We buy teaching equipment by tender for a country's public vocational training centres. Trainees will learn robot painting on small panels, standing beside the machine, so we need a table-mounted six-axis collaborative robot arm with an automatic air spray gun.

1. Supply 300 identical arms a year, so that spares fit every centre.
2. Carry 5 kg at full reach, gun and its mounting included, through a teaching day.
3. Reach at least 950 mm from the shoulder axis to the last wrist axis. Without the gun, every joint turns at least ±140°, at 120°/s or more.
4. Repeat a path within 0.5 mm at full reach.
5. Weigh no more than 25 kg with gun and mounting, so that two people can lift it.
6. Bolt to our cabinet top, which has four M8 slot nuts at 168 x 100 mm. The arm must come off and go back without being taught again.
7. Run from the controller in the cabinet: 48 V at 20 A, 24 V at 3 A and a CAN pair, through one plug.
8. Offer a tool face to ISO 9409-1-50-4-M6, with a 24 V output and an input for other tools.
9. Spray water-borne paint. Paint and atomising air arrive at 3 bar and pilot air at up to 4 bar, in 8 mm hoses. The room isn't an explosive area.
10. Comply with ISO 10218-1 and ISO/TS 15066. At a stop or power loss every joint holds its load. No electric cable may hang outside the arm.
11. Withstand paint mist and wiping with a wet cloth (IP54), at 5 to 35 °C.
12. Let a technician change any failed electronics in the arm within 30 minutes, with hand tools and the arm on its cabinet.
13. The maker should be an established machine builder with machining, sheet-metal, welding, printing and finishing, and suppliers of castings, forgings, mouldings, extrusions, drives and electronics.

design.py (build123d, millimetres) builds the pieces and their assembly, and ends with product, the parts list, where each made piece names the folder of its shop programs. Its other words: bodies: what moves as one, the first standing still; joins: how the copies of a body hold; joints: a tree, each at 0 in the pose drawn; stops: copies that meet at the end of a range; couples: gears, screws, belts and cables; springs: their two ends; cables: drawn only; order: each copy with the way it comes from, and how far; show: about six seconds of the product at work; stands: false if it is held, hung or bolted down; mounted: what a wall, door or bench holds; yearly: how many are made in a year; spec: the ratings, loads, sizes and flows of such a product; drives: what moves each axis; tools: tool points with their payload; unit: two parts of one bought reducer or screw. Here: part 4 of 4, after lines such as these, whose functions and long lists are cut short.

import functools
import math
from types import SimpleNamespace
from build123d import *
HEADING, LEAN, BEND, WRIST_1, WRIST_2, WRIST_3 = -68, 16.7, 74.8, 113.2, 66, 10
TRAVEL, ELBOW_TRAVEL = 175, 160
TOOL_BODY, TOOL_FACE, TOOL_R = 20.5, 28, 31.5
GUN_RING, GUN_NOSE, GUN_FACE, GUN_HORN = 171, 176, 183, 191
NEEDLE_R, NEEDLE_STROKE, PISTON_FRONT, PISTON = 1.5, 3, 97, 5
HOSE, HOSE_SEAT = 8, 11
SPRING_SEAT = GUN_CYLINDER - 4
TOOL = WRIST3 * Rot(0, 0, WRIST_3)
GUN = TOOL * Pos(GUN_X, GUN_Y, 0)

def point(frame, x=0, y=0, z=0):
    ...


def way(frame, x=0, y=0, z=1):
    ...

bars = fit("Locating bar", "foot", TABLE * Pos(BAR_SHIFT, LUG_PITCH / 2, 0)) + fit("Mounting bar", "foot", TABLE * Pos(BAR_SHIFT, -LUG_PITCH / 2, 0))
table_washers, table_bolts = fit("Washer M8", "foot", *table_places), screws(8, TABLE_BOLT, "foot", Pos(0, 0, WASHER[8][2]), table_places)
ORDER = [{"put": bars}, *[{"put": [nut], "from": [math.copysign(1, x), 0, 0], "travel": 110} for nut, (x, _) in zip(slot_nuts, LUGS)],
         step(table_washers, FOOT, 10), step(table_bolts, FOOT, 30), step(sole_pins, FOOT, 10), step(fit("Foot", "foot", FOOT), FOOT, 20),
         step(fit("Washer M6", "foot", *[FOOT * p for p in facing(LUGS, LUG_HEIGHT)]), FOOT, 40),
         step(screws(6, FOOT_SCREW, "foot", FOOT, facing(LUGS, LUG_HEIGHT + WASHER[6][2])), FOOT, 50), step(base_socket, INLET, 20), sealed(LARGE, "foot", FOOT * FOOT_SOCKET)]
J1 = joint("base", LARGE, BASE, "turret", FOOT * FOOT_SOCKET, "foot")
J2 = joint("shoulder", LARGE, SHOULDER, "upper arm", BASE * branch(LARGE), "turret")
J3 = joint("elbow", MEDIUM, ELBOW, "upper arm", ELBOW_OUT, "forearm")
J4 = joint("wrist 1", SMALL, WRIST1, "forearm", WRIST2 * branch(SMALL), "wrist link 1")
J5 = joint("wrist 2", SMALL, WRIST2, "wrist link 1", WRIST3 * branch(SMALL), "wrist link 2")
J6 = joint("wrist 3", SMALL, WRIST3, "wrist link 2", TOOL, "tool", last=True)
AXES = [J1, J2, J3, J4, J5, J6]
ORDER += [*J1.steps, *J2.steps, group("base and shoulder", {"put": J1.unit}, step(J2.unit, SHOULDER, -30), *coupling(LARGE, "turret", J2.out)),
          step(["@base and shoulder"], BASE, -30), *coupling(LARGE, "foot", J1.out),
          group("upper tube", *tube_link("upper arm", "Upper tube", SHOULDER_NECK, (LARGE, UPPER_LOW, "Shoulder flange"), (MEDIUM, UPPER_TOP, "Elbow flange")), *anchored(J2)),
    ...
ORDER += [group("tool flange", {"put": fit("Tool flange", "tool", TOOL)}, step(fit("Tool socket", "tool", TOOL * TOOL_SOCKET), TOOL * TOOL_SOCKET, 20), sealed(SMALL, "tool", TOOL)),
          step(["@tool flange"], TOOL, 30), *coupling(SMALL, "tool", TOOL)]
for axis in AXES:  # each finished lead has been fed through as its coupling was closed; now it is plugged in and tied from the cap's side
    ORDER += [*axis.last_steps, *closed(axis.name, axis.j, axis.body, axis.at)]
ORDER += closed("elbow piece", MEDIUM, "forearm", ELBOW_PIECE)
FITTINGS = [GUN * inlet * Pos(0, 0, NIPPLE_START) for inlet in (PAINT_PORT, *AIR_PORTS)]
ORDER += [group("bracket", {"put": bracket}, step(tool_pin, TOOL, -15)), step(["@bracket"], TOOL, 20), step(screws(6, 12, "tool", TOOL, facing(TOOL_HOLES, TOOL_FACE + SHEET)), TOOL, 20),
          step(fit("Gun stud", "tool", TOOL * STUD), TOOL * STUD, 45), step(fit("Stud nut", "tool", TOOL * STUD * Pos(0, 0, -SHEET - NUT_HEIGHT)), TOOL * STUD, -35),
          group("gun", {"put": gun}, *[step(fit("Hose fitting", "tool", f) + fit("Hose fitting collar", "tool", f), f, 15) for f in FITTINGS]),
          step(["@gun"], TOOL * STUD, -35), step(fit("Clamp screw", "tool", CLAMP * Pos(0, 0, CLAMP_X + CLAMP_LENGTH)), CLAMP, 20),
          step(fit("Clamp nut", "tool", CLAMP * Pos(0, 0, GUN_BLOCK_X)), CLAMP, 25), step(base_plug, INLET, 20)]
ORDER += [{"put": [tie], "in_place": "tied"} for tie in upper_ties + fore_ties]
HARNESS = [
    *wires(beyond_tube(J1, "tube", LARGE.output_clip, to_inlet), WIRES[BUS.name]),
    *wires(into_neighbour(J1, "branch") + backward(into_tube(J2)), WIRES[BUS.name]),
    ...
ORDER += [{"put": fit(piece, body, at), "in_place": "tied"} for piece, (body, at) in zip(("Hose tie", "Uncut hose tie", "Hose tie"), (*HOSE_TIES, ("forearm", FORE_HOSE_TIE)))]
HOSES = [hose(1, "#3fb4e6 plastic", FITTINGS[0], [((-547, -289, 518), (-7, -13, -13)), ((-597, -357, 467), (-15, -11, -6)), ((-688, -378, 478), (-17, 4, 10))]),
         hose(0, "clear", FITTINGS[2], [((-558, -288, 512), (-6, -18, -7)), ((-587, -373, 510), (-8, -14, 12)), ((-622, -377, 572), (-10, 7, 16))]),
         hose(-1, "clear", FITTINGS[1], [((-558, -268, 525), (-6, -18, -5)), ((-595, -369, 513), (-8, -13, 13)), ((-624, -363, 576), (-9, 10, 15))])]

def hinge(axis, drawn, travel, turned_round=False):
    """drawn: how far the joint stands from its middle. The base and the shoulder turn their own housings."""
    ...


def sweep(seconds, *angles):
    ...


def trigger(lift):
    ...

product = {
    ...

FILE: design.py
    # The ranges are the bare arm's; the controller also keeps it off the cabinet and off itself
    # With the gun's hoses on, its monitored joint limits are, from the drawn pose: elbow -85 to 75 (straight), wrist 1 -60 to 30, wrist 2 -30 to 70, wrist 3 -45 to 30,
    # or to 90 while wrist 2 is under 20. Pulled tight there, the hoses take 270 of their 300 at the elbow, and 377 of 400 (paint) and 321 of 345 (air) at the wrist.
    # Below the upper arm's lower tie nothing fixes them, and 1 m of slack beyond the cabinet's edge follows base and shoulder
    "joints": [
        hinge(J1, 0, TRAVEL, True), hinge(J2, -LEAN, TRAVEL, True), hinge(J3, -BEND, ELBOW_TRAVEL),
        hinge(J4, WRIST_1 - 90, TRAVEL), hinge(J5, WRIST_2, TRAVEL), hinge(J6, WRIST_3, TRAVEL),
        *[{"name": a.rotor_body, "type": "hinge", "on": a.body, "moves": a.rotor_body, "at": point(a.at), "axis": way(a.at)} for a in AXES],
        {"name": "needle", "type": "slide", "on": "tool", "moves": "needle", "at": point(GUN, z=PISTON_FRONT), "axis": way(GUN, z=-1), "range": [0, NEEDLE_STROKE]},
    ],
    "stops": [{"joint": "needle", "at": 0, "between": ["Gun needle-1", "Gun nozzle-1"]}, {"joint": "needle", "at": NEEDLE_STROKE, "between": ["Gun needle-1", "Gun knob-1"]}],
    "springs": [{"copy": "Gun spring-1", "from": ["tool", point(GUN, z=SPRING_SEAT)], "to": ["needle", point(GUN, z=PISTON_FRONT - PISTON)]}],
    "couples": [{"follows": a.rotor_body, "drive": a.name, "ratio": a.j.ratio if a in (J1, J2) else -a.j.ratio, "between": a.gearing, "unit": True} for a in AXES],
    # Ratings are the reducers'; through their gears and seals (65%, at the elbow 60%) the motors give 156, 72 and 16 N m all day.
    # Stretched out level with its full payload, the arm asks 118 N m of the shoulder and 52 of the elbow; the brakes hold 200 and 128.
    # The needle's drive is its 23 mm piston at 3.5 to 4 bar.
    "drives": [*[{"joint": a.name, "by": a.motor, "rated": a.j.gear_rated, "peak": a.j.gear_peak, "speed": a.j.speed, "brake": True} for a in AXES],
               {"joint": "needle", "by": ["Gun body-1", "Gun needle-1"], "rated": 140, "peak": 160, "speed": 100}],
    "tools": [{"on": "Tool flange-1", "at": point(TOOL, z=TOOL_FACE), "payload_kg": 5}],
    # Two rails come from the controller through the base socket, each fused there: 48 V, 20 A for the bridges, and 24 V, 3 A for brakes, gate drivers, logic and tool.
    # The stop button's two channels cut both. No part of a board joins the rails, so what a sinking arm feeds back into 48 V keeps no gate or brake alive.
    # To free a person, a key switch gives back 24 V alone, and the controller lifts one brake at a time while its button is held.
    # The controller holds the braking resistor and one end resistor of the CAN pair, and the cord's screen earths the foot at the socket's shell
    # The rails run from board to board with that pair, which ends in the terminator on wrist 3. 48 V has three 0.5 mm2 wires and 0 V four up to the elbow, and one each beyond,
    # where the wrists take 5 A at rated torque and speed; the elbow's board fuses their 48 V at 8 A and their 24 V at 2 A.
    # From 24 V each board makes 12 V, 15 mA for its gate drivers, and with a step-down converter 3.3 V, 0.1 A for its crystal-timed controller and the stacked encoder reader.
    # Its bridge feeds the motor plug (13.9, 9.2 and 3.4 A at rated torque; 20, 15 and 7.7 A at peak), and the two larger ones shed their 4 to 5 W through a pad into the cap.
    # A switched output feeds the brake (0.32, 0.25 and 0.17 A); thermistors at the bridge and in the winding trip the drive.
    # The tool socket has 24 V behind a 0.5 A resetting fuse, 0 V, a switched output and an input from wrist 3, and neither 48 V nor the CAN pair.
    # The controller's 24 V valve switches the pilot air of the gun, and vents it at a stop. The arm isn't explosion-proof: it sprays water-borne paint.
    "cables": HARNESS + HOSES,
    "order": ORDER,
    "show": [
        sweep(0.7, -11, -9, 4, -29, -9, -10), trigger(NEEDLE_STROKE),
        sweep(0.55, 19, 10, -20, -34, 21, -10), sweep(0.55, 54, 7, -17, -34, 56, -10), sweep(0.3, 54, 2, -28, -51, 56, -10),
        sweep(0.55, 19, 4, -31, -52, 21, -10), sweep(0.55, -11, -13, -8, -45, -9, -10), trigger(0),
        sweep(0.8, -11, -21, -14, -60, -9, 80), trigger(NEEDLE_STROKE),
        sweep(0.8, -11, -9, 4, -29, -9, 80), trigger(0), sweep(0.8, 0, 0, 0, 0, 0, 0),
    ],
    "stands": False,
    "mounted": bars + table_bolts,
    "spec": {"grams": 21600, "volts": 48, "mates": [["Tool flange-1", "PCD 50"]],
             "flows": [{"of": "paint", "bar": 3, "in": point(FITTINGS[0], z=HOSE_SEAT - 1), "out": point(GUN, z=GUN_FACE - 0.2), "open": {"needle": NEEDLE_STROKE}, "shut": {"needle": 0}, "bore": 1.2},
                       {"of": "air", "bar": 3, "in": point(FITTINGS[1], z=HOSE_SEAT - 1), "out": point(GUN, 10.5, 0, GUN_HORN - 5), "bore": 1.2}]},
}
